**Electric guitar: product brief**

**Who and why**
- Club and rehearsal players who stand for two hours at a time and want a full-size instrument that is light, quiet and easy to set up themselves.
- Product: a six-string, solid-body electric guitar.

**Volume and cost**
- 5,000 a year.
- Factory cost at most €250, for a shop price near €700.

**Playing**
- Scale 628.65 mm, which our players already know.
- Standard string set, 0.25 to 1.17 mm, pulling about 460 N in all at pitch.
- At least 20 frets, with the body clear of them.
- A warm and a bright voice, alone or together, each with its own level and tone.
- No battery. Mains hum must not be heard between notes.

**Setting up, with hand tools**
- String height at the 12th fret adjustable from 1.5 to 2.5 mm.
- Sounding length of each string adjustable by at least 4.5 mm.
- One turn of a tuning key takes up no more than 1.2 mm of string, and the pitch stays when the key is let go.
- Bow of the neck can be corrected.

**Size and mass**
- At most 3.3 kg, strung.
- Fits a case 1,150 x 370 mm inside.
- Hangs on a two-point strap.

**Must fit**
- The usual 6.35 mm mono plug, 31 mm long, without touching wood.

**Environment**
- Indoors and on stage, sweaty hands, 30 to 70% humidity.

**Maker**
- A guitar factory with its own small-metal shop.
- Its routers have three axes, so angled work must be propped up. It has no gang saw for fret slots.
- Bench work is cheaper than work inside a finished body.

The designer's answer:

## What the strings ask

Six strings pull 460 N, or 77 N each. They bend the neck forward, lever it out of the body and drag their anchor toward the head. They also press on the bridge: they rise to it at about 15° and leave it at about 2°, so 460 x (sin 15° + sin 2°) is roughly 140 N down. At a tuner, 77 N on a 3 mm radius is 230 N mm.

## Decisions

**1. A 33 mm body, because of the strap.** The outline covers about 0.097 m², so each millimetre of mahogany weighs some 58 g. A 45 mm body would add 0.7 kg. The plug sets the lower limit. The jack's bush ends 6 mm above the top, so a 31 mm plug reaches 25 mm down. The cavity is 28 mm deep and leaves a 5 mm floor.

**2. Two cutaways, with the body's edge at the last fret.** Fret 22 lies 452 mm from the nut and the body begins at about 453 mm. The bass horn is the longer one and carries the front strap button.

**3. A glued neck.** Only 33 mm of deep joint lies between the body's edge and the neck pickup's pocket, which is little for a screwed heel. A neck running through the whole body needs some 850 mm of good timber, which the cost rules out. A 38 mm tenon is glued in, and continues 8 mm thick under the pickup, for 62 mm in all. The strings pass 36 mm above its floor: 460 x 36 = 17 N m, and 16,600 / (38 x 62² / 6) gives 0.7 MPa of peel, before the sides help.

**4. A separate tilted head, for cost and grain.** The head leans back 14°, which holds the strings in the nut. Cut in one piece, neck and head need a block of 736 x 86 x 68 mm, or 4.3 litres. A 26 mm plank and a 16 mm board take about 1.6 litres, and the head's grain then runs along it. The head is pinned and glued under a 46 mm tongue on the neck.

**5. A steel rod against the bow.** It runs 6.6 mm below the fingerboard at the nut end and 12.5 mm at the heel, so that it pulls behind the neck's neutral axis. I estimate 1,060 N to cancel the bow, still to be tested. The steel washer spreads that at 1,060 / (12.6 x 9) = 9 MPa on the wood. A 4 mm hex key turns the brass nut, under a cover on the head.

**6. Six identical tuners in one row.** Three a side would need a second, mirrored die for the cases, or half the keys would turn the other way. A single row makes the head longer, 224 mm, but the case allows it. The row leans 14.5°, so the strings bend sideways by only about 2° at the nut. A single-start worm drives an 18-tooth wheel: on the thickest string, π x 5.97 / 18 = 1.04 mm a turn. The lead angle is atan(0.5 / 7) = 4.1°, low enough for friction to hold the pitch. The worm's thrust, 230 / 4.5 = 51 N, goes through the button's screw and two washers to the case. The wave washer takes up the end play.

**7. Bridge and string anchor apart.** If the bridge held the string ends, each of its posts would take 230 N at 18 mm above the body: 230 x 17.2 / 23.4 mm³ = 169 MPa in the thread relief. A separate stopbar sits lower, and its steel studs see 230 x 9.7 / 23.4 = 95 MPa. The bridge posts then carry mainly 70 N each, straight down, and can be finger-turned brass. Six saddles slide in their own pockets, each on a screw.

**8. Two coils in each pickup.** One coil is simpler but picks up mains hum. Two in series, connected against each other over opposite poles, cancel hum and add the strings' signals. Each has 5,000 turns of 42 AWG, 3.5 kΩ. Wax stops rattle and squeal at stage volume. The cover is nickel silver, since steel would divert the magnet's field.

**9. All controls on the pickguard.** Pots, toggle and jack are mounted and wired on the bench, then dropped in. A cavity from the back, with its own cover, would put that soldering inside a lacquered body. This choice serves the cost aim most directly.

## Making it at 5,000 a year

- **Body, neck, head:** mahogany of at most 600 kg/m³, routed and lacquered. Angle plates prop up the mortise and the scarf; inside corners take the cutter's radius.
- **Fingerboard:** rosewood, routed. One 0.6 mm blade steps from slot to slot, so all slots are straight and alike.
- **Bridge frame, saddles, stopbar, tuner cases and buttons:** zinc die castings, plated against sweat. They need draft; bearings, cross holes and threads are cut afterwards.
- **Posts, studs, bushings, bushes, worms:** turned from brass or free-cutting steel, with thread reliefs on bridge posts and studs. Worm wheels are hobbed brass.
- **Nut, rings, knobs, bobbins:** injection moulded, with draft.
- **Pickguard, rod cover:** routed from sheet.
- **Pickup covers and baseplates:** pressed nickel silver.
- **Small steel parts:** saddle screws are cold-headed, height springs coiled, tuner lids blanked, rod and pole bars cut from stock.
- **Bought:** strings, fret wire, pots, toggle, jack, capacitors, magnets, magnet wire, all other screws, pins, clips and most washers.

## Assembly

1. Pin and glue the head to the neck; lay in the rod; glue the filler over it.
2. Inlay and fret the fingerboard, glue it on, then glue on the nut.
3. Glue the neck into the body; lacquer.
4. Press in the four bushings, one of them pinching the ground wire; fit the strap buttons.
5. Grease and close the tuners; fit them from the back and clamp them from the face.
6. Wind and stack the pickups, tack the covers, pour the wax, hang the pickups in their rings.
7. Wire the pickguard on the bench; solder the pickup leads and ground wire to it; screw down rings and guard; push on the knobs.
8. Fit bridge, studs and stopbar; string up, adjust, close the rod cover.

## Check against the brief

- **Scale 628.65 mm:** met; fret 12 at 314.3 mm.
- **20 frets clear of the body:** met with 22, though the heel thickens from about fret 18.
- **String height 1.5 to 2.5 mm:** met. It starts at 1.8 to 1.9 mm, and two turns of the thumbwheels move it 1.25 mm either way.
- **Sounding length, 4.5 mm:** met, 5.2 mm at every saddle.
- **Tuning, 1.2 mm a turn:** met in the post's waist, 1.04 mm; missed if the thickest string's turns climb onto the full post, π x (5.92 + 1.17) / 18 = 1.24 mm. The waist must be made longer. Holding pitch: to be tested.
- **Neck bow:** adjustable by hex key; the range is to be tested. The cover's three screws lie under or close beside strings, which must be slackened or pushed aside.
- **Voices and controls; no battery:** met for each voice alone, with a three-way toggle and a level and tone knob for each pickup. Together, either level at zero mutes both; the level pots' pickup and output wires have to change places.
- **Hum:** to be tested.
- **Plug:** met, 3 mm clear of the cavity floor.
- **Case:** met, about 1,024 x 332 mm over the strap buttons.
- **Strap:** two buttons fitted; balance to be tested.
- **Mass 3.3 kg:** not shown; the sum has only some 40 g to spare and rests on a guessed allowance. Strings, wire and lacquer must be weighed, and lighter blanks picked if they exceed it; the first guitars are to be weighed. I aimed at 3.1 kg, but with a 35 mm body the pieces would add up to 3,298 g before strings, hookup wire and lacquer, for which I allow 80 g, and the guitar would be over. The 33 mm body saves 2 x 58 = 116 g: 3,298 - 116 + 80 = 3,262 g. Blanks over 600 kg/m³, the density counted here, are weighed out, since mahogany varies by more than the margin. The thinner body leaves only 5 mm of wood under the control cavity and shifts the balance a little toward the head.
- **460 N string pull:** not shown. The studs' 95 MPa is under half their steel's yield, but the neck joint's 33 mm deep part alone would see 16,600 / (38 x 33² / 6) = 2.4 MPa of peel. What its sides carry, and its creep, must be worked out before release; the whole instrument is still to be tested.
- **Humidity and sweat:** to be tested. The pickguard is screwed across the body's grain, which moves; its holes, now with 0.15 mm of play a side, must be sized for that, and its screws need flat-seated heads, since countersunk ones let nothing slide.
- **Cost €250:** not costed. The scarfed head, single tuner pattern and bench wiring serve it.

Other trade-offs I accept: a pickup can tilt between its two height screws; its cover is soldered over finished coils, so only one quick tack a side. Still open: the tuner bush has just 0.49 mm of wall under its thread, and needs a tightening torque set for it.

design.py (build123d, millimetres) builds the pieces and their assembly, and ends with product, the parts list, where each made piece names the folder of its shop programs. Its other words: bodies: what moves as one, the first standing still; joins: how the copies of a body hold; joints: a tree, each at 0 in the pose drawn; stops: copies that meet at the end of a range; couples: gears, screws, belts and cables; followers: pushed along until they touch; springs: their two ends; cables: drawn only; order: each copy with the way it comes from, and how far; show: about six seconds of the product at work; stands: false if it is held, hung or bolted down; in_place: wound, tied or threaded where it sits; yearly: how many are made in a year; spec: the ratings, loads, sizes and flows of such a product. Part 1 of 3:

FILE: design.py
"""Solid-body electric guitar with a glued neck and two mini humbuckers.

It is laid out lying on its back: x toward the treble side, y from the end of the scale toward the head, z out of the body's top.
"""
from functools import cache
from math import acos, atan, cos, degrees, pi, radians, sin, sqrt, tan

from build123d import *


ON_FLOOR = (Align.CENTER, Align.CENTER, Align.MIN)
HANGING = (Align.CENTER, Align.CENTER, Align.MAX)
SIDES = (-1, 1)
PLAY = 0.05  # off the shaft, in running fits
TIGHT = 0.04  # on seats that are pressed in; their knurls and barbs stand about 0.3 larger and are drawn plain
DRAFT = 1
CORE_DRAFT = 2
DRILL_POINT = 118

# Strings, from the bass side
SCALE = 628.65
GAUGES = (1.17, 0.91, 0.66, 0.43, 0.33, 0.25)
STRINGS = range(len(GAUGES))
NUT_PITCH, BRIDGE_PITCH = 7, 10.4
STRING_PULL = 460  # newtons, all six
BALL_D, BALL_W = 4, 2.6

# Body
BODY_T = 33
# The blank is two boards glued on the centre line, drawn as one
EDGE_R = 8
TAIL, HORN = (0, -164), (-115, 241)
BOUT = [(60, -160), (110, -149), (143, -127), (162, -95), (166, -59), (160, -22), (146, 16), (130, 50), (119, 75), (116, 96), (121, 119)]
SHORT_HORN = [(130, 146), (135, 168), (132, 186), (118, 196), (102, 190), (84, 178), (65, 169), (47, 168), (27, 175)]
LONG_HORN = [(0, 177), (-27, 175), (-45, 175), (-63, 181), (-79, 195), (-89, 212), (-98, 231), HORN, (-132, 232), (-140, 209), (-138, 178), (-130, 146)]
CAVITY_W, CAVITY_DEPTH, CHANNEL_W, TOGGLE_CAVITY_D = 24, 28, 14, 27
POCKET_GAP, POCKET_DEPTH, EAR_POCKET_DEPTH, POCKET_R = 1.5, 16, 23, 4.5
STRAP_H, FELT_D, FELT_T, STRAP_BORE = 10, 12, 1, 3.7
STRAP_PROFILE = [(STRAP_BORE / 2, 0), (5, 0), (5, 1.5), (3.5, 3.5), (3.5, 6), (7, 8.5), (7, 9.5), (6.5, STRAP_H), (3.5, STRAP_H), (STRAP_BORE / 2, STRAP_H - 1.65)]

# Wood screws: diameter, length
GUARD_SCREW, COVER_SCREW, TUNER_SCREW, STRAP_SCREW = (2.5, 12), (2, 10), (2, 12), (3.5, 30)
RING_SCREW = ((2, 16), (2, 20))  # neck, bridge
PILOT = 0.7  # of the screw's diameter

# Neck: from the nut's front face, on the fingerboard's underside
NECK_ANGLE, NECK_RISE = 2, 7  # the underside's slope, and its height over the body at the scale's end
NUT_W, END_W, BOARD_L, BOARD_T, BOARD_R = 43, 56, 462, 6.35, 305
NUT_DEPTH, END_DEPTH, NECK_SIDE = 15.5, 18, 1.5
HEEL_FROM, HEEL_L, HEEL_DEPTH, BLEND_R = 412, 34, 26, 20
TENON_W, TENON_END, TENON_DROP, TENON_R, GLUE_GAP = 38, 514, 2.5, 4.2, 0.1
FRETS = range(1, 23)
CROWN_W, CROWN_H, FRET_BEVEL = 2.4, 1.1, 60  # standard medium fret wire of T section
TANG_H, FRET_SLOT, FRET_SLOT_DEPTH = 1.6, 0.6, 2  # its barbed tang, and the standard saw kerf for it
DOT_FRETS, DOT_D, DOT_T, DOT_PAIR = (3, 5, 7, 9, 12, 15, 17, 19, 21), 6.3, 1.5, 17.5
SIDE_DOT_D, SIDE_DOT_L, SIDE_DOT_Z, SIDE_DOT_PAIR = 2, 3, 2.6, 3
PIN_D, PIN_HOLE, PIN_L, PIN_UP, PINS = 3, 2.95, 6, 2, [(-11, -50), (14, -400)]
NUT_T, NUT_H = 4.5, 8.4
NUT_LIFT, NUT_FLARE = (0.25, 0.2, 0.2, 0.15, 0.1, 0.1), 15  # each slot's bottom over the frets' crowns, and the lean of its sides

# Truss rod: from its axis at the washer's seat. It falls toward the heel, so that it pulls well behind the neck's neutral axis
ROD_SEAT, ROD_SLOPE = (0, -17, -6.6), 0.8
ROD_D, ROD_PITCH, ROD_WIRE, ROD_SLOT, ROD_THREAD = 5, 0.8, 4.5, 5.4, 25  # the thread is rolled up from wire of its pitch diameter
ROD_WASHER_W, ROD_WASHER_H, ROD_WASHER_T, ROD_WASHER_HOLE = 18, 9, 5, 5.3
ANCHOR_Y, ANCHOR_D, ANCHOR_H = -420, 16, 10
ACCESS_W, ACCESS_END, ACCESS_DEPTH = 9.5, 40, 11
ROD_NUT_R, ROD_NUT_L, ROD_NUT_THREAD, ROD_TAP_DRILL, ROD_KEY, ROD_KEY_DEPTH = 4, 24, 18, 4.2, 4, 5
ROD_NUT_PROFILE = [(ROD_D / 2, 0), (ROD_NUT_R, 0), (ROD_NUT_R, ROD_NUT_L - 0.5), (ROD_NUT_R - 0.5, ROD_NUT_L), (ROD_TAP_DRILL / 2, ROD_NUT_L),
                   (ROD_TAP_DRILL / 2, ROD_NUT_THREAD), (ROD_D / 2, ROD_NUT_THREAD)]
ROD_TIP = ROD_WASHER_T + 8  # which leaves the nut ten turns of full thread to take up
ROD_L = ROD_TIP - ANCHOR_Y + ANCHOR_D / 4
TAPE_FROM, TAPE_TO = ANCHOR_Y + ANCHOR_D, ROD_TIP - ROD_THREAD
FILLER_W = ROD_SLOT - 2 * GLUE_GAP
FILLER_ENDS = [(y, -ROD_SEAT[2] - y * tan(radians(ROD_SLOPE))) for y in (0, ANCHOR_Y + ANCHOR_D / 2 + 2 * GLUE_GAP)]
FILLER = [*FILLER_ENDS, *[(y, ROD_D / 2) for y, _ in reversed(FILLER_ENDS)]]  # from the side

# Head: on its face, from the back of the nut
HEAD_TILT, HEAD_T, THROAT_L, THROAT_AT, THROAT_R = 14, 14, 40, 12, 100
SCARF_FROM, SCARF_TO, SCARF_DEPTH, SCARF_PINS = 10, 56, 15, [(-18, 34), (18, 34)]  # on the neck: the head is glued under its end, between two shoulders, and the lacquer hides the seam
HEAD_FLARE = [(22, 0), (23, 12), (26.5, 23), (33, 34), (43, 43)]
HEAD_WAIST = [(43, 43), (40, 53), (33, 67), (28, 90), (30, 105), (36.5, 120)]
HEAD_TIP = [(36.5, 120), (31, 135), (27.5, 160), (32, 178), (38, 200), (33, 217), (19, 224), (6, 217.5), (-0.5, 205.5), (-3, 197)]
ROD_COVER, ROD_COVER_T = [(14.5, 0.5), (14.5, 17), (12, 34), (7, 48), (0, 53)], 1.5
ROD_COVER_SCREWS = [(-11, 6), (11, 6), (0, 47)]

# Tuner: from the post's axis on the back of the head; x along the row, y toward the button
FIRST_POST, TUNER_PITCH, ROW_ANGLE = (-22, 67), 24.5, 14.5
MODULE, TEETH, WORM_PD, BACKLASH, PRESSURE_ANGLE = 0.5, 18, 7, 0.1, 20
WORM_X, WORM_Z, WORM_LEAD = (MODULE * TEETH + WORM_PD) / 2, -6.5, pi * MODULE
LEAD_ANGLE = degrees(atan(MODULE / WORM_PD))
WORM_BORE, SHAFT_BORE, WHEEL_BORE, POST_BORE, BUSH_BORE, PLATED_PLAY = 8, 4, 4, 6, 6.1, 0.08
WHEEL_W, HUB_D, CASE_WALL, CASE_FLOOR, CASE_EAR_R, CASE_EAR_T = 4, 7.5, 1.6, 3, 3.2, 2.5
CASE_H, CASE_BACK, CASE_SEAT, CASE_NOSE, TUNER_SCREW_AT = 12, -8, 4, 13.5, (0, -10.5)
LID_D, LID_T, LID_LIP = 12.3, 0.8, (13.8, 11.4, 0.7)  # the lip as rolled over the lid: outside, bore, height
TUNER_HOLE, COLLAR_H, COLLAR_THREAD, COLLAR_DRILL = 10, 8, 6.8, 7.3  # the standard hole for die-cast tuners
BUSH_D, BUSH_PITCH, BUSH_L, BUSH_THREAD, BUSH_FLATS, BUSH_H, BUSH_WASHER = 8, 0.75, 12.5, 9, 10, 2.5, (14, 8.2, 1)
THRUST_WASHER, NYLON_T, WAVE_T, WAVE_GAP = (9, 4.3), 0.8, 0.5, 0.75  # the wave washer stays sprung with the button screwed tight
BUTTON_SEAT = CASE_NOSE + NYLON_T + WAVE_GAP
BUTTON_W, BUTTON_L, BUTTON_T, BUTTON_Y, BUTTON_NECK = 19, 15, 6, 27, 6.4
SHAFT_END, SHAFT_FLATS, FLATS_FROM, SHAFT_TAP = 21, 3, BUTTON_SEAT - 0.4, 6
SOCKET_ROOM = 0.15  # the button's socket is cast so much over size, for the die's scatter and the plating
BUTTON_SCREW, BUTTON_PITCH, BUTTON_HEAD, BUTTON_SCREW_AT = (2, 16), 0.4, (4, 1.6), BUTTON_Y + BUTTON_L / 2 - 2
BUTTON_TURNS = (-15, -15, -45, -45, 60, -25)
POST_TOP, WAIST_D, WAIST_L, STRING_HOLE, STRING_HOLE_Z = HEAD_T + 11.5, 4.8, 6, 1.6, HEAD_T + 7
WHEEL_BACK, WHEEL_FRONT = WORM_Z - WHEEL_W / 2, -CASE_FLOOR - 0.1
POST_R, SEAT_R, POST_END = (POST_BORE - PLATED_PLAY) / 2, (WHEEL_BORE + TIGHT) / 2, LID_T - CASE_H + 0.1
POST_PROFILE = [(0, POST_END), (SEAT_R - 0.5, POST_END), (SEAT_R - 0.2, POST_END + 0.3), (SEAT_R - 0.2, WHEEL_BACK), (SEAT_R, WHEEL_BACK + 0.4),
                (SEAT_R, WHEEL_FRONT), (POST_R, WHEEL_FRONT), (POST_R, STRING_HOLE_Z - WAIST_L / 2), (WAIST_D / 2, STRING_HOLE_Z - 1.2), (WAIST_D / 2, STRING_HOLE_Z + 1.2),
                (POST_R, STRING_HOLE_Z + WAIST_L / 2), (POST_R, POST_TOP - 0.4), (POST_R - 0.4, POST_TOP), (0, POST_TOP)]
WORM_R, WORM_ROOT, SHAFT_R, WORM_RELIEF = (WORM_BORE - PLATED_PLAY) / 2, WORM_PD / 2 - 1.25 * MODULE, (SHAFT_BORE - PLATED_PLAY) / 2, (-5.5, -3)
WORM_PROFILE = [(0, CASE_BACK), (WORM_R, CASE_BACK), (WORM_R, WORM_RELIEF[0]), *[(WORM_ROOT - 0.05, z) for z in WORM_RELIEF], (WORM_R, WORM_RELIEF[1]),
                *[(r, CASE_SEAT + (WORM_BORE / 2 - r) / tan(radians(DRILL_POINT / 2))) for r in (WORM_R, SHAFT_R)],  # the shoulder runs on the bore's coned end
                (SHAFT_R, SHAFT_END - 0.3), (SHAFT_R - 0.3, SHAFT_END), (0, SHAFT_END)]
BUSH_PROFILE = [(BUSH_BORE / 2, -BUSH_L), (BUSH_D / 2 - 0.5, -BUSH_L), (BUSH_D / 2, 0.5 - BUSH_L), (BUSH_D / 2, 0), (0.6 * BUSH_FLATS, 0), (0.6 * BUSH_FLATS, BUSH_H - 0.7),
                (BUSH_FLATS / 2 - 0.3, BUSH_H), (BUSH_BORE / 2, BUSH_H)]

# Bridge: from the middle of the frame's underside
BRIDGE_Y, BRIDGE_Z, BRIDGE_SLANT, POST_SPAN = -5.5, 5.5, 1.2, 74
BRIDGE_W, BRIDGE_H, BOSS_D, BOSS_H, BOSS_HOLE = 14, 8.5, 14, 5.5, 6.2
SADDLE_POCKET, SADDLE_FLOOR = (8.8, 9.8), 3.1
SADDLE_W, SADDLE_T, SADDLE_H, SADDLE_AXIS, SADDLE_RIDGE, NOTCH = 8, 4, 10.1, 2.5, 1.5, 0.7
SADDLE_SET = (0.5, 2, 3.5, 0, 2, 3.5)  # the front faces, as intonated
FINE_D, FINE_PITCH, FINE_HOLE, FINE_SLOT = 2.5, 0.45, 2.9, 0.6  # saddle, pole and height screws
SADDLE_HEAD, SADDLE_SCREW_L, SADDLE_HOLE, CLIP_AT, CLIP_GROOVE, CLIP_T = (4.5, 2), 14, 2.6, 2.2, 1.9, 0.5  # clip DIN 6799
STUD_D, STUD_PITCH, THREAD_RELIEF, BUSHING_HOLE, BUSHING_L = 8, 1.25, 2.5, 11.5, 22  # the bushings stand on their holes' floors
THUMB_D, THUMB_T, SLOT = 15, 2.2, 1.5
SADDLE_SCREW_PROFILE = [(0, -SADDLE_SCREW_L), (FINE_D / 2, -SADDLE_SCREW_L), (FINE_D / 2, -CLIP_AT - CLIP_T - PLAY), (CLIP_GROOVE / 2, -CLIP_AT - CLIP_T - PLAY),
                        (CLIP_GROOVE / 2, -CLIP_AT), (FINE_D / 2, -CLIP_AT), (FINE_D / 2, 0), (SADDLE_HEAD[0] / 2, 0), (SADDLE_HEAD[0] / 2, SADDLE_HEAD[1] - 0.5),
                        (SADDLE_HEAD[0] / 2 - 0.5, SADDLE_HEAD[1]), (0, SADDLE_HEAD[1])]


def m8_shank(top, length):
    """Profile of an M8 shank below z = top, with its chamfer and relief."""
    r = STUD_D / 2
    return [(0, top - length), (r - 0.9, top - length), (r, top - length + 0.9), (r, top - THREAD_RELIEF), (r - 0.9, top - THREAD_RELIEF), (r - 0.9, top)]


BRIDGE_POST_PROFILE = [*m8_shank(-THUMB_T, 18), (THUMB_D / 2, -THUMB_T), (THUMB_D / 2, 0), (3, 0), (3, BOSS_H - 0.4), (2.6, BOSS_H), (0, BOSS_H)]
BUSHING_R = (BUSHING_HOLE + TIGHT) / 2
BUSHING_PROFILE = [(STUD_D / 2, -BUSHING_L), (BUSHING_R - 0.5, -BUSHING_L), (BUSHING_R, -BUSHING_L + 1), (BUSHING_R, 0), (STUD_D / 2, 0)]

# Stopbar: from the middle of its underside
STOP_Y, STOP_Z, STUD_SPAN = -38, 5, 82.5
STOP_L, STOP_W, STOP_H, STOP_SHOULDER, HUMP_L, HOOK_W, HOOK_T = 102, 18.5, 11.5, 6.5, 66, 8.5, 4.8
STOP_CORE_L, STOP_CORE_H, BORE_Z, STRING_BORE, BALL_SEAT, BALL_SEAT_DEPTH = 10, 7.5, 5.2, 2.5, 5, 3
STOP_CORES = [(k * BRIDGE_PITCH, 6) for k in range(-2, 3)] + [(s * (HUMP_L / 2 - 3.2), 3.4) for s in SIDES]  # place and width
BALL_Y = BALL_SEAT_DEPTH + (BALL_SEAT - BALL_W) / 2 / tan(radians(DRILL_POINT / 2)) - (STOP_W + BALL_D) / 2
STUD_HEAD, COLLAR_T, STUD_NECK, STUD_TOP = 14, 2, 5, 8.5
STUD_PROFILE = [*m8_shank(-COLLAR_T, 20), (STUD_HEAD / 2, -COLLAR_T), (STUD_HEAD / 2, 0), (STUD_D / 2, 0), (STUD_D / 2, STUD_NECK), (STUD_HEAD / 2, STUD_NECK),
                (STUD_HEAD / 2, STUD_TOP - 0.8), (STUD_HEAD / 2 - 1, STUD_TOP), (0, STUD_TOP)]

# Pickup: from the middle of the baseplate's top
PICKUP_Y, RING_H = (128, 31), (6, 11)  # neck, bridge
RING_L, RING_W, RING_R, RING_WALL, RING_TOP, RING_SCREWS, HEIGHT_SPAN = 92, 34.5, 2, 1.6, 2.2, (85, 27), 76.5
COVER_L, COVER_W, COVER_R, COVER_T, COVER_EDGE, COVER_PROUD = 68, 28, 4, 0.5, 1.5, 2
POLE_PITCH, POLE_Y, POLE_HEAD, POLE_HOLE, POLE_PROUD = 10, 6.25, 3.5, 4, 0.3
POLE_L, POLE_HEAD_H = 14, 5
PLATE_T, LEG_W, LEG_DROP, LEG_R, EAR_END, EAR_R, RELIEF, TAP_COLLAR = 1.5, 9, 5.5, 1.2, 42, 3.5, 1.5, 1
LEAD_AT, LEAD_D, LEAD_HOLE, GROMMET_D, GROMMET_LIP = (28.5, -9), 1, 3, 5, 1
PICKUP_TRAVEL = (-3, 2)
BOBBIN_W, BOBBIN_H, FLANGE_T, CORE_W, BOBBIN_SLOT, START_HOLE = 12.4, 11.7, 0.9, 5.5, 3.7, 1
GATE_NOTCH, GATE_NOTCH_R = 0.6, 5  # a scallop in the top flange's edge keeps the gate's stub off the other bobbin
MAGNET, POLE_BAR, SPACER = (52, 9.5, 3), (50, 3.5, 14), (50, 3, 3)
HEIGHT_SCREW_L, HEIGHT_HEAD, SPRING_D, SPRING_WIRE, SPRING_FREE = 25, (5, 2.1), 4.4, 0.5, 25
POLE_ROW = POLE_PITCH * (len(STRINGS) - 1)
START_AT = ((POLE_ROW + CORE_W) / 2 + START_HOLE, 0)  # where the coil's start leaves the bobbin
COVER_TOP = MAGNET[2] + BOBBIN_H + COVER_T
PLATE_L, PLATE_W = COVER_L - 2 * COVER_T - 0.2, COVER_W - 2 * COVER_T - 0.2
RING_Z = COVER_TOP - COVER_PROUD
SPRING_L = RING_Z - RING_TOP + LEG_DROP

# Pickguard and controls
GUARD_T, GUARD_BEVEL, RING_GAP = 2.3, 1.4, 0.25
GUARD = [(0, 166), (15, 166), (30, 166), (39, 166), (50, 161), (68, 158), (88, 161), (103, 167), (111, 169), (115, 162), (110, 146), (102, 122), (98, 98), (103, 72), (116, 44),
         (132, 9), (144, -24), (149, -55), (144, -86), (130, -111), (106, -129), (79, -136), (59, -129), (51, -113), (58, -97), (76, -85), (91, -69),
         (97, -46), (91, -18), (78, 11), (60, 39), (40, 59), (12, 72), (-18, 83), (-34, 96), (-40, 115), (-41, 145), (-39, 160), (-31, 165.5), (-22, 166), (-12, 166)]
GUARD_SCREWS = [(-33, 159.5), (37.5, 159.5), (107.5, 162.5), (-32.5, 103), (54, 56.5), (98, 66), (99.5, -28.5), (136, -24), (135, -90), (61, -123)]
VOLUMES, POT_SPAN = [((111, -5), -74.5), ((108, -96), 206)], 36  # each with the way to its tone pot
TOGGLE, TOGGLE_TURN, TOGGLE_THROW, TOGGLE_PIVOT, JACK = (92, 146), 160, 18, 3, (131, -72)
LEVER_D, LEVER_PITCH, LEVER_L, TIP_FROM = 3.5, 0.6, 15, 10  # M3.5; the tip is screwed down tight on the lever's end
POT_BUSH, TOGGLE_BUSH, JACK_BUSH, PANEL_BUSH_L, WASHER_T, PANEL_NUT_T = 8, 12, 9.5, 6.5, 0.5, 2  # M8 x 0.75, M12 x 0.75, 3/8-32 UNEF
POT_D, POT_H, POT_SWEEP, LUG_X, LUG_PITCH, LUG_Z = 17, 9, 300, 13, 5, -4
SPLINES, SPLINE_D, SPLINE_DEPTH, SHAFT_SLIT, KNOB_GRIP = 18, 6, 0.3, 1, 0.2  # the slit shaft springs shut in the knob
KNOB_D, KNOB_TOP_D, KNOB_H, KNOB_Z, KNOB_BORE, CAP_D, CAP_T, TICKS = 26, 17.5, 13, 4, 11, 15.5, 0.4, 11
CHANNEL = [TOGGLE, (82, PICKUP_Y[0]), (76, 62), (80, PICKUP_Y[1]), VOLUMES[0][0]]
# Both bores are drilled from the bridge pickup's pocket, so steeply that the drill clears its far rim
LEAD_BORE = ((EAR_END, PICKUP_Y[1], -12), (76, PICKUP_Y[1], -24), 8)  # from, to, diameter
EARTH_BORE = ((28, 18, -6), (35.5, -1.5, -16), 4)  # it opens on the knurl of the bridge's treble bushing


def across(i, pitch):
    """x of string i."""
    return (i - (len(STRINGS) - 1) / 2) * pitch


def sag(x):
    """How far the fingerboard's curve falls at x."""
    return BOARD_R - sqrt(BOARD_R**2 - x**2)


def fret_y(n):
    return -SCALE * (1 - 2 ** (-n / 12))


def half_width(y):
    return (NUT_W - (END_W - NUT_W) * y / BOARD_L) / 2


def nut_slot(i):
    """x and z of the bottom of string i's slot, at the nut's front."""
    x = across(i, NUT_PITCH)
    return x, BOARD_T + CROWN_H + NUT_LIFT[i] - sag(x)


def pilot_depth(screw, through):
    return screw[1] - through + 1


# Where the pieces lie
UPRIGHT = Pos(0, 0, FELT_T + STRAP_H - TAIL[1]) * Rot(90, 0, 0)
NECK = Pos(0, 0, NECK_RISE) * Rot(-NECK_ANGLE, 0, 0) * Pos(0, SCALE, 0)
ROD_ON_NECK = Pos(*ROD_SEAT) * Rot(ROD_SLOPE, 0, 0)
ROD = NECK * ROD_ON_NECK
HEAD_ON_NECK = Pos(0, NUT_T, 0) * Rot(-HEAD_TILT, 0, 0)
HEAD = NECK * HEAD_ON_NECK
TUNERS_ON_HEAD = [Pos(*FIRST_POST, -HEAD_T) * Rot(0, 0, 90 - ROW_ANGLE) * Pos(i * TUNER_PITCH, 0, 0) for i in STRINGS]
TUNERS = [HEAD * place for place in TUNERS_ON_HEAD]
WORM_AXIS = Pos(WORM_X, 0, WORM_Z) * Rot(-90, 0, 0)
KEYS = [tuner * WORM_AXIS * Rot(0, 0, turn) for tuner, turn in zip(TUNERS, BUTTON_TURNS)]
POSTS = [tuner * Rot(0, 0, turn / TEETH) for tuner, turn in zip(TUNERS, BUTTON_TURNS)]
TUNER_EAR = Pos(*TUNER_SCREW_AT, -CASE_EAR_T) * Rot(180, 0, 0)
BRIDGE = Pos(0, BRIDGE_Y, BRIDGE_Z) * Rot(0, 0, BRIDGE_SLANT)

FLOORS = [Pos(x, 0, SADDLE_FLOOR - sag(x)) for x in (across(i, BRIDGE_PITCH) for i in STRINGS)]
SADDLE_SCREWS = [floor * Pos(0, BRIDGE_W / 2, SADDLE_AXIS) * Rot(-90, 0, 0) for floor in FLOORS]

SADDLES = [BRIDGE * floor * Pos(0, y, 0) for floor, y in zip(FLOORS, SADDLE_SET)]
BRIDGE_POSTS = [BRIDGE * Pos(s * POST_SPAN / 2, 0, 0) for s in SIDES]
STOPBAR = Pos(0, STOP_Y, STOP_Z)
STUDS = [STOPBAR * Pos(s * STUD_SPAN / 2, 0, 0) for s in SIDES]
BUSHINGS = [(place.position.X, place.position.Y) for place in BRIDGE_POSTS + STUDS]
PICKUPS = [Pos(0, y, h) * Rot(-NECK_ANGLE, 0, 0) * Pos(0, 0, -RING_Z) * Rot(0, 0, turn) for y, h, turn in zip(PICKUP_Y, RING_H, (0, 180))]
EARS = [pickup * Pos(s * HEIGHT_SPAN / 2, 0, -LEG_DROP) for pickup in PICKUPS for s in SIDES]
RING_CORNERS = [(a * RING_SCREWS[0] / 2, b * RING_SCREWS[1] / 2) for a in SIDES for b in SIDES]
POTS = [Pos(*at, -WASHER_T) * Rot(0, 0, way) * place for at, way in VOLUMES for place in (Pos(), Pos(POT_SPAN, 0) * Rot(0, 0, 180))]
POT_SPOTS = [(pot.position.X, pot.position.Y) for pot in POTS]
CAVITY = [*POT_SPOTS[:2], JACK, (115, -77), *POT_SPOTS[2:]]
SWITCH = Pos(*TOGGLE, -WASHER_T) * Rot(0, 0, TOGGLE_TURN)
SOCKET = Pos(*JACK, -WASHER_T)
LEVER = SWITCH * Pos(0, 0, TOGGLE_PIVOT) * Rot(0, TOGGLE_THROW, 0)
STRAPS = [Pos(*HORN, -BODY_T / 2) * Rot(-90, 0, 0), Pos(*TAIL, -BODY_T / 2) * Rot(90, 0, 0)]
DOT_ROWS = [(n, (fret_y(n - 1) + fret_y(n)) / 2, s) for n in DOT_FRETS for s in (SIDES if n == 12 else (0,))]
DOTS = [Pos(s * DOT_PAIR, y, BOARD_T - sag(s * DOT_PAIR) - DOT_T) for n, y, s in DOT_ROWS]
SIDE_DOTS = [Pos(SIDE_DOT_L - half_width(y), y + s * SIDE_DOT_PAIR, SIDE_DOT_Z) * Rot(0, -90, 0) for n, y, s in DOT_ROWS]
BOARD_AXIS = Axis((0, 0, BOARD_T - BOARD_R), (0, 1, 0))


def turned(profile):
    with BuildPart() as part:
        with BuildSketch(Plane.XZ):
            Polygon(*profile, align=None)
        revolve(axis=Axis.Z)
    return part.part


def ring(outside, bore, height):
    return turned([(bore / 2, 0), (outside / 2, 0), (outside / 2, height), (bore / 2, height)])


def block(size):
    with BuildPart() as part:
        Box(*size, align=ON_FLOOR)
    return part.part


def slotted(profile, width=SLOT, depth=SLOT):
    """A turned piece with a screwdriver slot in its top."""
    with BuildPart() as part:
        add(turned(profile))
        with Locations((0, 0, profile[-1][1])):
            Box(2 * STUD_HEAD, width, depth, align=HANGING, mode=Mode.SUBTRACT)
    return part.part


def track(points, width):
    """What a cutter of that width clears along the points."""
    with BuildSketch() as sketch:
        for a, b in zip(points, points[1:]):
            with Locations((Vector(a) + Vector(b)) / 2):
                SlotCenterPoint((0, 0), (Vector(b) - Vector(a)) / 2, width)
    return sketch.sketch


# Body
def body_outline():
    with BuildSketch() as sketch:
        with BuildLine():
            Spline(*LONG_HORN, *[(-x, y) for x, y in reversed(BOUT)], TAIL, *BOUT, *SHORT_HORN, periodic=True)
        make_face()
    return sketch.sketch


def tenon_outline(start, gap=0):
    """Heel and tenon in plan, from y = start; with a gap, the mortise."""
    side = [(half_width(start) + gap, start), (END_W / 2 + gap, -BOARD_L), (TENON_W / 2 + gap, -BOARD_L), (TENON_W / 2 + gap, -TENON_END - 5 * gap)]
    with BuildSketch() as sketch:
        Polygon(*[(-x, y) for x, y in side], *reversed(side), align=None)
        fillet([v for v in sketch.vertices() if v.Y < start - 1], TENON_R)
    return sketch.sketch


def pickup_pockets():
    with BuildSketch() as sketch:
        with Locations(*[(0, y) for y in PICKUP_Y]):
            RectangleRounded(COVER_L + 2 * POCKET_GAP, COVER_W + 2 * POCKET_GAP, POCKET_R)
    return sketch.sketch


def ear_pockets():
    with BuildSketch() as sketch:
        with Locations(*[(s * (EAR_END + POCKET_GAP - 8), y) for y in PICKUP_Y for s in SIDES]):
            RectangleRounded(16, LEG_W + 2 * POCKET_GAP + 1, POCKET_R)
    return sketch.sketch


def control_cavity():
    with BuildSketch() as sketch:
        add([track(CAVITY, CAVITY_W), track(CHANNEL, CHANNEL_W), track([(EAR_END, PICKUP_Y[0]), CHANNEL[1]], CHANNEL_W - 4)])
        with Locations(TOGGLE):
            Circle(TOGGLE_CAVITY_D / 2)
    return sketch.sketch


def make_body():
    with BuildPart() as body:
        extrude(body_outline(), BODY_T, dir=(0, 0, -1))
        fillet(body.edges().filter_by(Plane.XY), EDGE_R)
        with BuildSketch(Plane(NECK).offset(-HEEL_DEPTH)):
            add(tenon_outline(-HEEL_FROM, GLUE_GAP))
        extrude(amount=BODY_T, mode=Mode.SUBTRACT)
        for sketch, depth in ((pickup_pockets(), POCKET_DEPTH), (ear_pockets(), EAR_POCKET_DEPTH), (control_cavity(), CAVITY_DEPTH)):
            extrude(sketch, depth, dir=(0, 0, -1), mode=Mode.SUBTRACT)
        with Locations(*BUSHINGS):
            Hole(BUSHING_HOLE / 2, BUSHING_L)
        with Locations(*GUARD_SCREWS):
            Hole(PILOT * GUARD_SCREW[0] / 2, pilot_depth(GUARD_SCREW, GUARD_T))
        for y, h, screw in zip(PICKUP_Y, RING_H, RING_SCREW):
            with Locations((0, y)), Locations(*RING_CORNERS):
                Hole(PILOT * screw[0] / 2, pilot_depth(screw, h))
        with Locations(*STRAPS):
            Hole(PILOT * STRAP_SCREW[0] / 2, pilot_depth(STRAP_SCREW, FELT_T + STRAP_H))
        for start, end, d in (LEAD_BORE, EARTH_BORE):
            way = Vector(end) - Vector(start)
            with Locations(Plane(start, z_dir=way)):
                Cylinder(d / 2, way.length, align=ON_FLOOR, mode=Mode.SUBTRACT)
    return body.part


def make_strap_button():
    return turned(STRAP_PROFILE)


def make_felt_washer():
    return ring(FELT_D, STRAP_BORE, FELT_T)


# Neck
def neck_section(y):
    """Half width, straight side and depth of the round back at y; they swell into the heel and the head."""
    heel, throat = (max(beyond, 0) ** 2 / (2 * BLEND_R) for beyond in (-HEEL_FROM - y, y))
    return half_width(y) + throat, NECK_SIDE + heel + throat, NUT_DEPTH - NECK_SIDE - (END_DEPTH - NUT_DEPTH) * y / BOARD_L


def head_outline():
    with BuildSketch() as sketch:
        with BuildLine():
            left = [(-x, y) for x, y in HEAD_FLARE]
            for curve in (HEAD_FLARE, HEAD_WAIST, HEAD_TIP, left):
                Spline(*curve)
            Line(HEAD_TIP[-1], left[-1])
            Polyline(left[0], (left[0][0] - 1, -THROAT_L), (HEAD_FLARE[0][0] + 1, -THROAT_L), HEAD_FLARE[0])
        make_face()
    return sketch.sketch


def neck_blank():
    far = 2 * HEAD_TIP[-1][1]
    with BuildPart() as blank:
        with BuildSketch(Plane.YZ):
            head = [(HEAD_ON_NECK * Pos(0, y, z)).position for y, z in ((far, 0), (far, -HEAD_T), (THROAT_AT, -HEAD_T))]
            corner = (head[2].Y, head[2].Z)
            Polygon((-THROAT_L, 0), (-THROAT_L, corner[1]), *[(p.Y, p.Z) for p in reversed(head)], (NUT_T, 0), align=None)
            fillet(vertices().sort_by_distance(corner)[0], THROAT_R)
        extrude(amount=END_W, both=True)
        with BuildSketch(Plane(HEAD_ON_NECK)):
            add(head_outline())
        extrude(amount=THROAT_L, both=True, mode=Mode.INTERSECT)
        with Locations((0, -THROAT_L / 2, 0)):
            Box(2 * END_W, BOARD_L, HEEL_DEPTH, align=(Align.CENTER, Align.MAX, Align.MAX))
    return blank.part


def carved_neck():
    with BuildPart() as neck:
        for start, end, steps in ((-HEEL_FROM - HEEL_L, -HEEL_FROM, 6), (-HEEL_FROM, 0, 1), (0, THROAT_L, 8)):
            for y in (start + (end - start) * k / steps for k in range(steps + 1)):
                half, side, depth = neck_section(y)
                with BuildSketch(Plane.XZ.offset(-y)):
                    with BuildLine():
                        EllipticalCenterArc((0, -side), half, depth, start_angle=180, arc_size=180)
                        Polyline((half, -side), (half, 0), (-half, 0), (-half, -side))
                    make_face()
            loft(ruled=steps == 1)
        with Locations((0, THROAT_L, 0)):
            Box(2 * END_W, BOARD_L, BOARD_L, align=(Align.CENTER, Align.MIN, Align.MAX))
        add(neck_blank(), mode=Mode.INTERSECT)
        extrude(tenon_outline(-HEEL_FROM - HEEL_L), HEEL_DEPTH, dir=(0, 0, -1))
    return neck.part


def tenon_steps():
    """The tenon steps down under the pickguard and under the pickup: from y, by depth."""
    pocket = (NECK.inverse() * Pos(0, PICKUP_Y[0] + COVER_W / 2 + POCKET_GAP, -POCKET_DEPTH)).position
    return [(-BOARD_L, TENON_DROP), (pocket.Y, -pocket.Z)]


def rod_channel():
    return track([(0, ANCHOR_Y), (0, ROD_WASHER_T)], ROD_SLOT)


def rod_pockets():
    """Pockets for the anchor, the washer and the nut, each with its depth."""
    anchor_at, washer_at = ((ROD_ON_NECK * Pos(0, y)).position for y in (ANCHOR_Y, ROD_WASHER_T / 2 + GLUE_GAP / 2))
    with BuildSketch() as anchor, Locations((0, anchor_at.Y)):
        Circle(ANCHOR_D / 2 + GLUE_GAP)
    with BuildSketch() as washer, Locations((0, washer_at.Y)):
        SlotOverall(ROD_WASHER_W + 2 * GLUE_GAP, ROD_WASHER_T + 2 * GLUE_GAP)
    with BuildSketch() as access, Locations((0, (washer_at.Y + ACCESS_END) / 2)):
        RectangleRounded(ACCESS_W, ACCESS_END - washer_at.Y, 2.1)
    return [(anchor.sketch, ANCHOR_H / 2 + GLUE_GAP - anchor_at.Z), (washer.sketch, ROD_WASHER_H / 2 + GLUE_GAP - washer_at.Z), (access.sketch, ACCESS_DEPTH)]


@cache
def glued_neck():
    """Neck and head as they are once glued together."""
    with BuildPart() as neck:
        add(carved_neck())
        for y, depth in tenon_steps():
            with Locations((0, y, 0)):
                Box(2 * END_W, END_W + 10, depth, align=(Align.CENTER, Align.MAX, Align.MAX), mode=Mode.SUBTRACT)
        with BuildSketch(Plane(ROD_ON_NECK).offset(-ROD_D / 2)):
            add(rod_channel())
        extrude(amount=HEEL_DEPTH, mode=Mode.SUBTRACT)
        for sketch, depth in rod_pockets():
            extrude(sketch, depth, dir=(0, 0, -1), mode=Mode.SUBTRACT)
        with Locations(*PINS):
            Hole(PIN_HOLE / 2, PIN_L - PIN_UP)
        with Locations(*[(x, y, -SCARF_DEPTH) for x, y in SCARF_PINS]):
            Cylinder(PIN_HOLE / 2, PIN_L + 0.4, mode=Mode.SUBTRACT)
        with Locations(HEAD_ON_NECK), Locations(*ROD_COVER_SCREWS):
            Hole(PILOT * COVER_SCREW[0] / 2, pilot_depth(COVER_SCREW, ROD_COVER_T))
        with Locations(*[HEAD_ON_NECK * place for place in TUNERS_ON_HEAD]):
            Hole(TUNER_HOLE / 2, HEAD_T + 1)
            with Locations(TUNER_SCREW_AT):
                Hole(PILOT * TUNER_SCREW[0] / 2, pilot_depth(TUNER_SCREW, CASE_EAR_T))
    return neck.part


def beyond_scarf():
    with BuildPart() as room:
        with Locations((0, SCARF_FROM, -SCARF_DEPTH), (0, SCARF_TO, 0)):
            Box(2 * END_W, BOARD_L, BOARD_L, align=(Align.CENTER, Align.MIN, Align.MAX))
    return room.part


def make_neck():
    return glued_neck() - beyond_scarf()


def make_head():
    with BuildPart() as head, Locations(HEAD_ON_NECK.inverse()):
        add(glued_neck())
        add(beyond_scarf(), mode=Mode.INTERSECT)
    return head.part


def board_outline():
    with BuildSketch() as sketch:
        Polygon((-NUT_W / 2, 0), (-END_W / 2, -BOARD_L), (END_W / 2, -BOARD_L), (NUT_W / 2, 0), align=None)
    return sketch.sketch


def across_board(sketch):
    """A section on the centre line, swept along the fingerboard's curve."""
    return revolve(sketch.rotate(BOARD_AXIS, -10), BOARD_AXIS, 20, mode=Mode.PRIVATE)


def make_fingerboard():
    with BuildPart() as board:
        extrude(board_outline(), BOARD_T + 1)
        with Locations(BOARD_AXIS.location):
            Cylinder(BOARD_R, 2 * SCALE, mode=Mode.INTERSECT)
        with BuildSketch(Plane.YZ, mode=Mode.PRIVATE) as slots, Locations(*[(fret_y(n), BOARD_T) for n in FRETS]):
            Rectangle(FRET_SLOT, 2 * FRET_SLOT_DEPTH)
        add(across_board(slots.sketch), mode=Mode.SUBTRACT)
        with Locations(*DOTS):
            Cylinder(DOT_D / 2 + GLUE_GAP, BOARD_T, align=ON_FLOOR, mode=Mode.SUBTRACT)
        with Locations(*SIDE_DOTS):
            Cylinder(SIDE_DOT_D / 2 + PLAY, 2 * SIDE_DOT_L, align=ON_FLOOR, mode=Mode.SUBTRACT)
        with Locations(*PINS):
            Hole(PIN_HOLE / 2, PIN_UP + 0.5)
    return board.part


def make_fret(n):
    """Cut from the coil, pressed in with glue, then nipped flush and bevelled."""
    x = half_width(fret_y(n))
    with BuildPart() as fret:
        with BuildSketch(Plane.YZ.shift_origin((0, 0, BOARD_T)), mode=Mode.PRIVATE) as section:
            with BuildLine():
                crown = ThreePointArc((-CROWN_W / 2, 0), (0, CROWN_H), (CROWN_W / 2, 0))
                Line(crown @ 1, crown @ 0)
            make_face()
            Rectangle(FRET_SLOT + TIGHT, TANG_H, align=(Align.CENTER, Align.MAX))
        add(across_board(section.sketch))
        for side in SIDES:
            for slope in (90, FRET_BEVEL):
                split(bisect_by=Plane(Pos(side * x, 0, BOARD_T - sag(x)) * Rot(0, side * slope, 0)), keep=Keep.BOTTOM)
    return fret.part


def make_dot():
    return turned([(0, 0), (DOT_D / 2, 0), (DOT_D / 2, DOT_T), (0, DOT_T)])


def make_side_dot():
    return turned([(0, 0), (SIDE_DOT_D / 2, 0), (SIDE_DOT_D / 2, SIDE_DOT_L), (0, SIDE_DOT_L)])


def make_string_nut():
    with BuildPart() as nut:
        with BuildSketch():
            Rectangle(NUT_W, NUT_T, align=(Align.CENTER, Align.MIN))
        extrude(amount=NUT_H + 1, taper=DRAFT / 2)
        with BuildSketch(Plane.YZ) as top:
            Polygon((-1, NUT_H), (1.5, NUT_H), (NUT_T + 1, NUT_H - 1), (NUT_T + 1, NUT_H + 3), (-1, NUT_H + 3), align=None)
        add(across_board(top.sketch), mode=Mode.SUBTRACT)
        for i in STRINGS:
            (x, z), r, lean = nut_slot(i), GAUGES[i] / 2 + PLAY, radians(NUT_FLARE)
            foot, mouth = (r * cos(lean), r - r * sin(lean)), (r / cos(lean) + (2 - r) * tan(lean), 2)
            with BuildSketch(Plane(Pos(x, 0, z) * Rot(90 - HEAD_TILT / 2, 0, 0))):
                with BuildLine():
                    ThreePointArc((-foot[0], foot[1]), (0, 0), foot)
                    Polyline(foot, mouth, (-mouth[0], mouth[1]), (-foot[0], foot[1]))
                make_face()
            extrude(amount=2 * NUT_T, both=True, mode=Mode.SUBTRACT)
    return nut.part


def make_truss_rod():
    return turned([(0, 0), (ROD_WIRE / 2, 0), (ROD_WIRE / 2, ROD_L - ROD_THREAD), (ROD_D / 2, ROD_L - ROD_THREAD), (ROD_D / 2, ROD_L), (0, ROD_L)])


def make_rod_tape():
    return ring(ROD_D, ROD_WIRE, TAPE_TO - TAPE_FROM)


def make_rod_anchor():
    with BuildPart() as anchor:
        Cylinder(ANCHOR_D / 2, ANCHOR_H)
        Cylinder(ROD_WIRE / 2 + PLAY, 2 * ANCHOR_D, rotation=(90, 0, 0), mode=Mode.SUBTRACT)
    return anchor.part


def make_rod_washer():
    with BuildPart() as washer:
        with BuildSketch():
            SlotOverall(ROD_WASHER_W, ROD_WASHER_T)
        extrude(amount=ROD_WASHER_H / 2, both=True)
        Cylinder(ROD_WASHER_HOLE / 2, 2 * ROD_WASHER_T, rotation=(90, 0, 0), mode=Mode.SUBTRACT)
    return washer.part


def make_rod_nut():
    with BuildPart() as nut:
        add(turned(ROD_NUT_PROFILE))
        with BuildSketch(Plane.XY.offset(ROD_NUT_L - ROD_KEY_DEPTH)):
            RegularPolygon(ROD_KEY / 2 + PLAY, 6, major_radius=False)  # for a 4 mm hex key
        extrude(amount=ROD_KEY_DEPTH, mode=Mode.SUBTRACT)
    return nut.part


def make_filler_strip():
    with BuildPart() as strip:
        with BuildSketch(Plane.YZ):
            Polygon(*FILLER, align=None)
        extrude(amount=FILLER_W / 2, both=True)
    return strip.part


def rod_cover_outline():
    with BuildSketch() as sketch:
        with BuildLine():
            edge = Spline(*ROD_COVER, *[(-x, y) for x, y in reversed(ROD_COVER[:-1])])
            Line(edge @ 1, edge @ 0)
        make_face()
    return sketch.sketch


def make_rod_cover():
    d = COVER_SCREW[0]
    with BuildPart() as cover:
        extrude(rod_cover_outline(), ROD_COVER_T, dir=(0, 0, 1))
        with Locations(*[(x, y, ROD_COVER_T) for x, y in ROD_COVER_SCREWS]):
            CounterSinkHole(d / 2 + 0.1, d, counter_sink_angle=90)
    return cover.part


# Tuner
WHEEL_ROOM_R = MODULE * (TEETH + 2) / 2 + 0.3

def tuner_casting():
    """The bores are cored under size."""
    seat = Plane((0, 0, 0), x_dir=(1, 0, 0), z_dir=(0, 0, -1))
    with BuildPart() as case:
        with BuildSketch():
            Circle((TUNER_HOLE - 0.1) / 2)
        extrude(amount=COLLAR_H, taper=DRAFT)
        with BuildSketch(seat):
            SlotCenterPoint((TUNER_SCREW_AT[0] / 2, -TUNER_SCREW_AT[1] / 2), (TUNER_SCREW_AT[0], -TUNER_SCREW_AT[1]), 2 * CASE_EAR_R)
        extrude(amount=CASE_EAR_T)
        with BuildSketch(seat):
            Circle(WHEEL_ROOM_R + CASE_WALL + 0.3)
        extrude(amount=CASE_H, taper=DRAFT)
        for width, back, front, height in ((WORM_BORE + 2 * CASE_WALL, CASE_BACK, CASE_SEAT + 3, CASE_H), (2 * SHAFT_BORE, CASE_SEAT, CASE_NOSE + 1, SHAFT_BORE - WORM_Z)):
            with BuildSketch(seat), Locations((WORM_X, -(back + front) / 2)):
                Rectangle(width, front - back)
            barrel = extrude(amount=height, taper=DRAFT, mode=Mode.PRIVATE)
            add(barrel.fillet(width / 2 - 0.6, barrel.edges().group_by(Axis.Z)[0].filter_by(Axis.Y)))
        split(bisect_by=Plane.XZ.offset(-CASE_NOSE), keep=Keep.TOP)
        add(turned([(0, -CASE_H), (LID_D / 2 + PLAY, -CASE_H), (LID_D / 2 + PLAY, LID_T - CASE_H), (WHEEL_ROOM_R + 0.3, LID_T - CASE_H), (WHEEL_ROOM_R, -CASE_FLOOR),
                    (POST_BORE / 2 - 0.6, -CASE_FLOOR), (POST_BORE / 2 - 0.2, COLLAR_H), (0, COLLAR_H)]), mode=Mode.SUBTRACT)
        add(worm_cores(), mode=Mode.SUBTRACT)
    return case.part


def worm_cores():
    """The worm's room and its shaft's bore, as cast from both ends."""
    return [WORM_AXIS * turned([(0, far), (bore / 2 - 0.2, far), (bore / 2 - 0.6, CASE_SEAT), (0, CASE_SEAT)]) for bore, far in ((WORM_BORE, CASE_BACK - 1), (SHAFT_BORE, CASE_NOSE + 1))]


def bored_case():
    d, point = TUNER_SCREW[0], tan(radians(DRILL_POINT / 2))
    with BuildPart() as case:
        add(tuner_casting())
        Hole(POST_BORE / 2)
        add(turned([(0, -COLLAR_DRILL / 2 / point), (COLLAR_DRILL / 2, 0), (COLLAR_DRILL / 2, COLLAR_H - COLLAR_THREAD), (BUSH_D / 2, COLLAR_H - COLLAR_THREAD),
                    (BUSH_D / 2, COLLAR_H), (0, COLLAR_H)]), mode=Mode.SUBTRACT)
        with Locations(WORM_AXIS):
            add(turned([(0, CASE_BACK), (WORM_BORE / 2, CASE_BACK), (WORM_BORE / 2, CASE_SEAT), (0, CASE_SEAT + WORM_BORE / 2 / point)]), mode=Mode.SUBTRACT)
            Hole(SHAFT_BORE / 2)
        with Locations(TUNER_EAR):
            CounterSinkHole(d / 2 + 0.1, d, CASE_EAR_T, 90)
    return case.part


def make_tuner_case():
    return bored_case() + Pos(0, 0, -CASE_H - LID_LIP[2]) * ring(*LID_LIP)


def make_tuner_lid():
    return turned([(0, 0), (LID_D / 2, 0), (LID_D / 2, LID_T), (0, LID_T)])


def worm_groove(r):
    """Width of the worm's groove at radius r."""
    return WORM_LEAD / 2 + BACKLASH / 2 + 2 * (r - WORM_PD / 2) * tan(radians(PRESSURE_ANGLE))


def make_worm():
    """Left-handed, so that the key raises the pitch anticlockwise."""
    top = WORM_R + 0.1
    with BuildPart() as turn:
        with BuildSketch(Plane.XZ):
            Polygon(*[(r, s * worm_groove(r) / 2) for r, s in ((WORM_ROOT, -1), (top, -1), (top, 1), (WORM_ROOT, 1))], align=None)
        sweep(path=Helix(WORM_LEAD, WORM_LEAD, WORM_PD / 2, lefthand=True, mode=Mode.PRIVATE), is_frenet=True)
    with BuildPart() as worm:
        add(turned(WORM_PROFILE))
        for k in range(-3, 4):
            add(Pos(0, 0, k * WORM_LEAD) * turn.part, mode=Mode.SUBTRACT)
        with Locations(*[(0, s * (SHAFT_FLATS - PLAY + SHAFT_BORE) / 2, FLATS_FROM) for s in SIDES]):
            Box(SHAFT_BORE, SHAFT_BORE, SHAFT_END, align=ON_FLOOR, mode=Mode.SUBTRACT)
        with Locations((0, 0, SHAFT_END)):
            CounterBoreHole((BUTTON_SCREW[0] - BUTTON_PITCH) / 2, BUTTON_SCREW[0] / 2, SHAFT_TAP, SHAFT_TAP + 1)
    return worm.part


def make_worm_wheel():
    pitch, angle = MODULE * TEETH / 2, radians(PRESSURE_ANGLE)
    base, tip, root = pitch * cos(angle), pitch + MODULE, pitch - 1.25 * MODULE
    twist = -degrees(WHEEL_W * tan(radians(LEAD_ANGLE)) / pitch)

    def flank(r, side, tooth):
        roll = acos(min(base / r, 1))
        half = (WORM_LEAD - BACKLASH) / (4 * pitch) + tan(angle) - angle - tan(roll) + roll
        return Vector(r, 0).rotate(Axis.Z, 360 * (tooth + 0.5) / TEETH + side * degrees(half) - twist / 2)

    with BuildSketch(Plane.XY.offset(WHEEL_BACK)) as teeth:
        with BuildLine():
            for k in range(TEETH):
                for side in SIDES:
                    ThreePointArc(flank(base, side, k), flank(pitch + MODULE / 4, side, k), flank(tip, side, k))
                Line(flank(tip, -1, k), flank(tip, 1, k))
                Polyline(flank(base, 1, k), flank(root, 1, k), flank(root, -1, k + 1), flank(base, -1, k + 1))
        make_face()
    with BuildPart() as wheel:
        add(Solid.extrude_linear_with_rotation(teeth.sketch.face(), (0, 0, WHEEL_BACK), (0, 0, WHEEL_W), twist))
        with Locations((0, 0, WHEEL_FRONT)):
            Cylinder(HUB_D / 2, WHEEL_FRONT - WHEEL_BACK - WHEEL_W, align=HANGING)
        Hole(WHEEL_BORE / 2)
    return wheel.part


def make_string_post():
    with BuildPart() as post:
        add(turned(POST_PROFILE))
        with Locations(Pos(0, 0, STRING_HOLE_Z) * Rot(90, 0, 0)):
            Hole(STRING_HOLE / 2, POST_BORE)
    return post.part


def button_cores():
    """The socket for the shaft's flats, and the screw's hole with the recess for its head."""
    with BuildPart() as socket:
        with BuildSketch(Plane.XY.offset(SHAFT_END)):
            Circle((SHAFT_BORE + SOCKET_ROOM) / 2)
            Rectangle(BUTTON_NECK, SHAFT_FLATS + SOCKET_ROOM, mode=Mode.INTERSECT)
        extrude(amount=-BUTTON_L)
    hole, recess = BUTTON_SCREW[0] / 2 + 0.1, BUTTON_HEAD[0] / 2 + 0.1
    return [socket.part, turned([(0, SHAFT_END), (hole, SHAFT_END), (hole + 0.25, BUTTON_SCREW_AT), (recess, BUTTON_SCREW_AT), (recess + 0.1, BUTTON_SCREW_AT + 3), (0, BUTTON_SCREW_AT + 3)])]


def make_tuner_button():
    """Along the worm's axis; the oval lies in the xz plane."""
    foot = THRUST_WASHER[0] / 2 - 0.5
    with BuildPart() as button:
        for side in SIDES:
            for rise, inset in ((0, 0), (BUTTON_T / 2 - 0.7, 0.15), (BUTTON_T / 2, 1.2)):
                with BuildSketch(Plane.XZ.offset(side * rise)), Locations((0, BUTTON_Y)):
                    Ellipse(BUTTON_W / 2 - inset, BUTTON_L / 2 - inset)
            loft(ruled=True)
        add(turned([(0, BUTTON_SEAT), (foot, BUTTON_SEAT), (foot, BUTTON_SEAT + 0.6), (BUTTON_NECK / 2, BUTTON_SEAT + 1.6), (BUTTON_NECK / 2, SHAFT_END - 1), (2, SHAFT_END + 3), (0, SHAFT_END + 3)]))
        add(button_cores(), mode=Mode.SUBTRACT)
    return button.part


def make_tuner_bush():
    with BuildPart() as bush:
        add(turned(BUSH_PROFILE))
        with BuildSketch():
            RegularPolygon(BUSH_FLATS / 2, 6, major_radius=False)  # for a 10 mm spanner
        extrude(amount=BUSH_L, both=True, mode=Mode.INTERSECT)
    return bush.part


# Bridge and stopbar
def bridge_casting():
    with BuildPart() as frame:
        with BuildSketch():
            RectangleRounded(POST_SPAN - BOSS_HOLE - 3, BRIDGE_W, 1)
        extrude(amount=BRIDGE_H, taper=DRAFT)
        with BuildSketch(), GridLocations(POST_SPAN, 1, 2, 1):
            Circle(BOSS_D / 2)
        extrude(amount=BOSS_H, taper=DRAFT)
        for floor in FLOORS:
            with BuildSketch(floor):
                RectangleRounded(*SADDLE_POCKET, 0.4)
            extrude(amount=BRIDGE_H, taper=-CORE_DRAFT, mode=Mode.SUBTRACT)
        with GridLocations(POST_SPAN, 1, 2, 1):
            Cone(BOSS_HOLE / 2 - 0.4, BOSS_HOLE / 2 - 0.2, BOSS_H, align=ON_FLOOR, mode=Mode.SUBTRACT)
    return frame.part


def make_bridge_frame():
    with BuildPart() as frame:
        add(bridge_casting())
        with GridLocations(POST_SPAN, 1, 2, 1):
            Hole(BOSS_HOLE / 2)
        with Locations(*SADDLE_SCREWS):
            Hole(SADDLE_HOLE / 2)
    return frame.part


def saddle_casting():
    with BuildPart() as saddle:
        with BuildSketch():
            Rectangle(SADDLE_W, SADDLE_T, align=(Align.CENTER, Align.MAX))
        extrude(amount=SADDLE_H, taper=DRAFT)
        with Locations(Pos(0, -SADDLE_RIDGE, SADDLE_H) * Rot(50, 0, 0)):
            Box(2 * SADDLE_W, SADDLE_H, SADDLE_T, align=ON_FLOOR, mode=Mode.SUBTRACT)
        with Locations(Pos(0, 0, SADDLE_H - NOTCH) * Rot(0, -45, 0)):
            Box(2, 3 * SADDLE_T, 2, align=(Align.MIN, Align.CENTER, Align.MIN), mode=Mode.SUBTRACT)
    return saddle.part


def make_saddle():
    with BuildPart() as saddle:
        add(saddle_casting())
        with Locations(Pos(0, 0, SADDLE_AXIS) * Rot(90, 0, 0)):
            Hole(FINE_D / 2)
    return saddle.part


def make_saddle_screw():
    return slotted(SADDLE_SCREW_PROFILE, FINE_SLOT, SADDLE_HEAD[1] / 2)


def make_bridge_post():
    return slotted(BRIDGE_POST_PROFILE)


def make_bushing():
    return turned(BUSHING_PROFILE)


def make_stud():
    return slotted(STUD_PROFILE)


def stopbar_casting():
    with BuildPart() as bar:
        with BuildSketch():
            SlotOverall(STOP_L, STOP_W)
            with Locations(*[(s * STUD_SPAN / 2, (STOP_W + HOOK_W - STUD_D) / 2) for s in SIDES]):  # the hooks open toward the neck
                SlotCenterToCenter(STOP_W, HOOK_W, rotation=90, mode=Mode.SUBTRACT)
        extrude(amount=HOOK_T, taper=DRAFT)
        with BuildSketch():
            Rectangle(HUMP_L, STOP_W)
        hump = extrude(amount=STOP_H, taper=DRAFT, mode=Mode.PRIVATE)
        with BuildSketch(Plane.YZ, mode=Mode.PRIVATE) as arch, Locations((0, STOP_SHOULDER)):
            Ellipse(STOP_W / 2, STOP_H - STOP_SHOULDER - 0.1)
            Rectangle(STOP_W, STOP_SHOULDER, align=(Align.CENTER, Align.MAX))
        add(hump & across_board(arch.sketch))
        for x, width in STOP_CORES:  # beside the strings only, so that each bore runs through metal
            with BuildSketch(), Locations((x, 0)):
                RectangleRounded(width, STOP_CORE_L, 1.5)
            core = extrude(amount=STOP_CORE_H, taper=CORE_DRAFT, mode=Mode.PRIVATE)
            add(core.fillet(0.6, core.edges().group_by(Axis.Z)[-1]), mode=Mode.SUBTRACT)
    return bar.part


def make_stopbar():
    with BuildPart() as bar:
        add(stopbar_casting())
        with Locations(*[Pos(across(i, BRIDGE_PITCH), BALL_SEAT_DEPTH - STOP_W / 2, BORE_Z) * Rot(90, 0, 0) for i in STRINGS]):
            CounterSinkHole(STRING_BORE / 2, BALL_SEAT / 2, counter_sink_angle=DRILL_POINT)
    return bar.part


def make_ball_end():
    return ring(BALL_D, 1.8, BALL_W)


# Pickup
POLES = [(across(i, POLE_PITCH), POLE_Y) for i in STRINGS]


def cover_shape(inset=0):
    """The cover's outside; with an inset of its wall, the room within."""
    with BuildPart() as shape:
        with BuildSketch(Plane.XY.offset(-PLATE_T)):
            RectangleRounded(COVER_L - 2 * inset, COVER_W - 2 * inset, COVER_R - inset)
        extrude(amount=PLATE_T + COVER_TOP - inset)
        fillet(shape.edges().group_by(Axis.Z)[-1], COVER_EDGE - inset)
    return shape.part


def make_pickup_cover():
    with BuildPart() as cover:
        add(cover_shape())
        add(cover_shape(COVER_T), mode=Mode.SUBTRACT)
        with Locations(*POLES):
            Hole(POLE_HOLE / 2)
    return cover.part
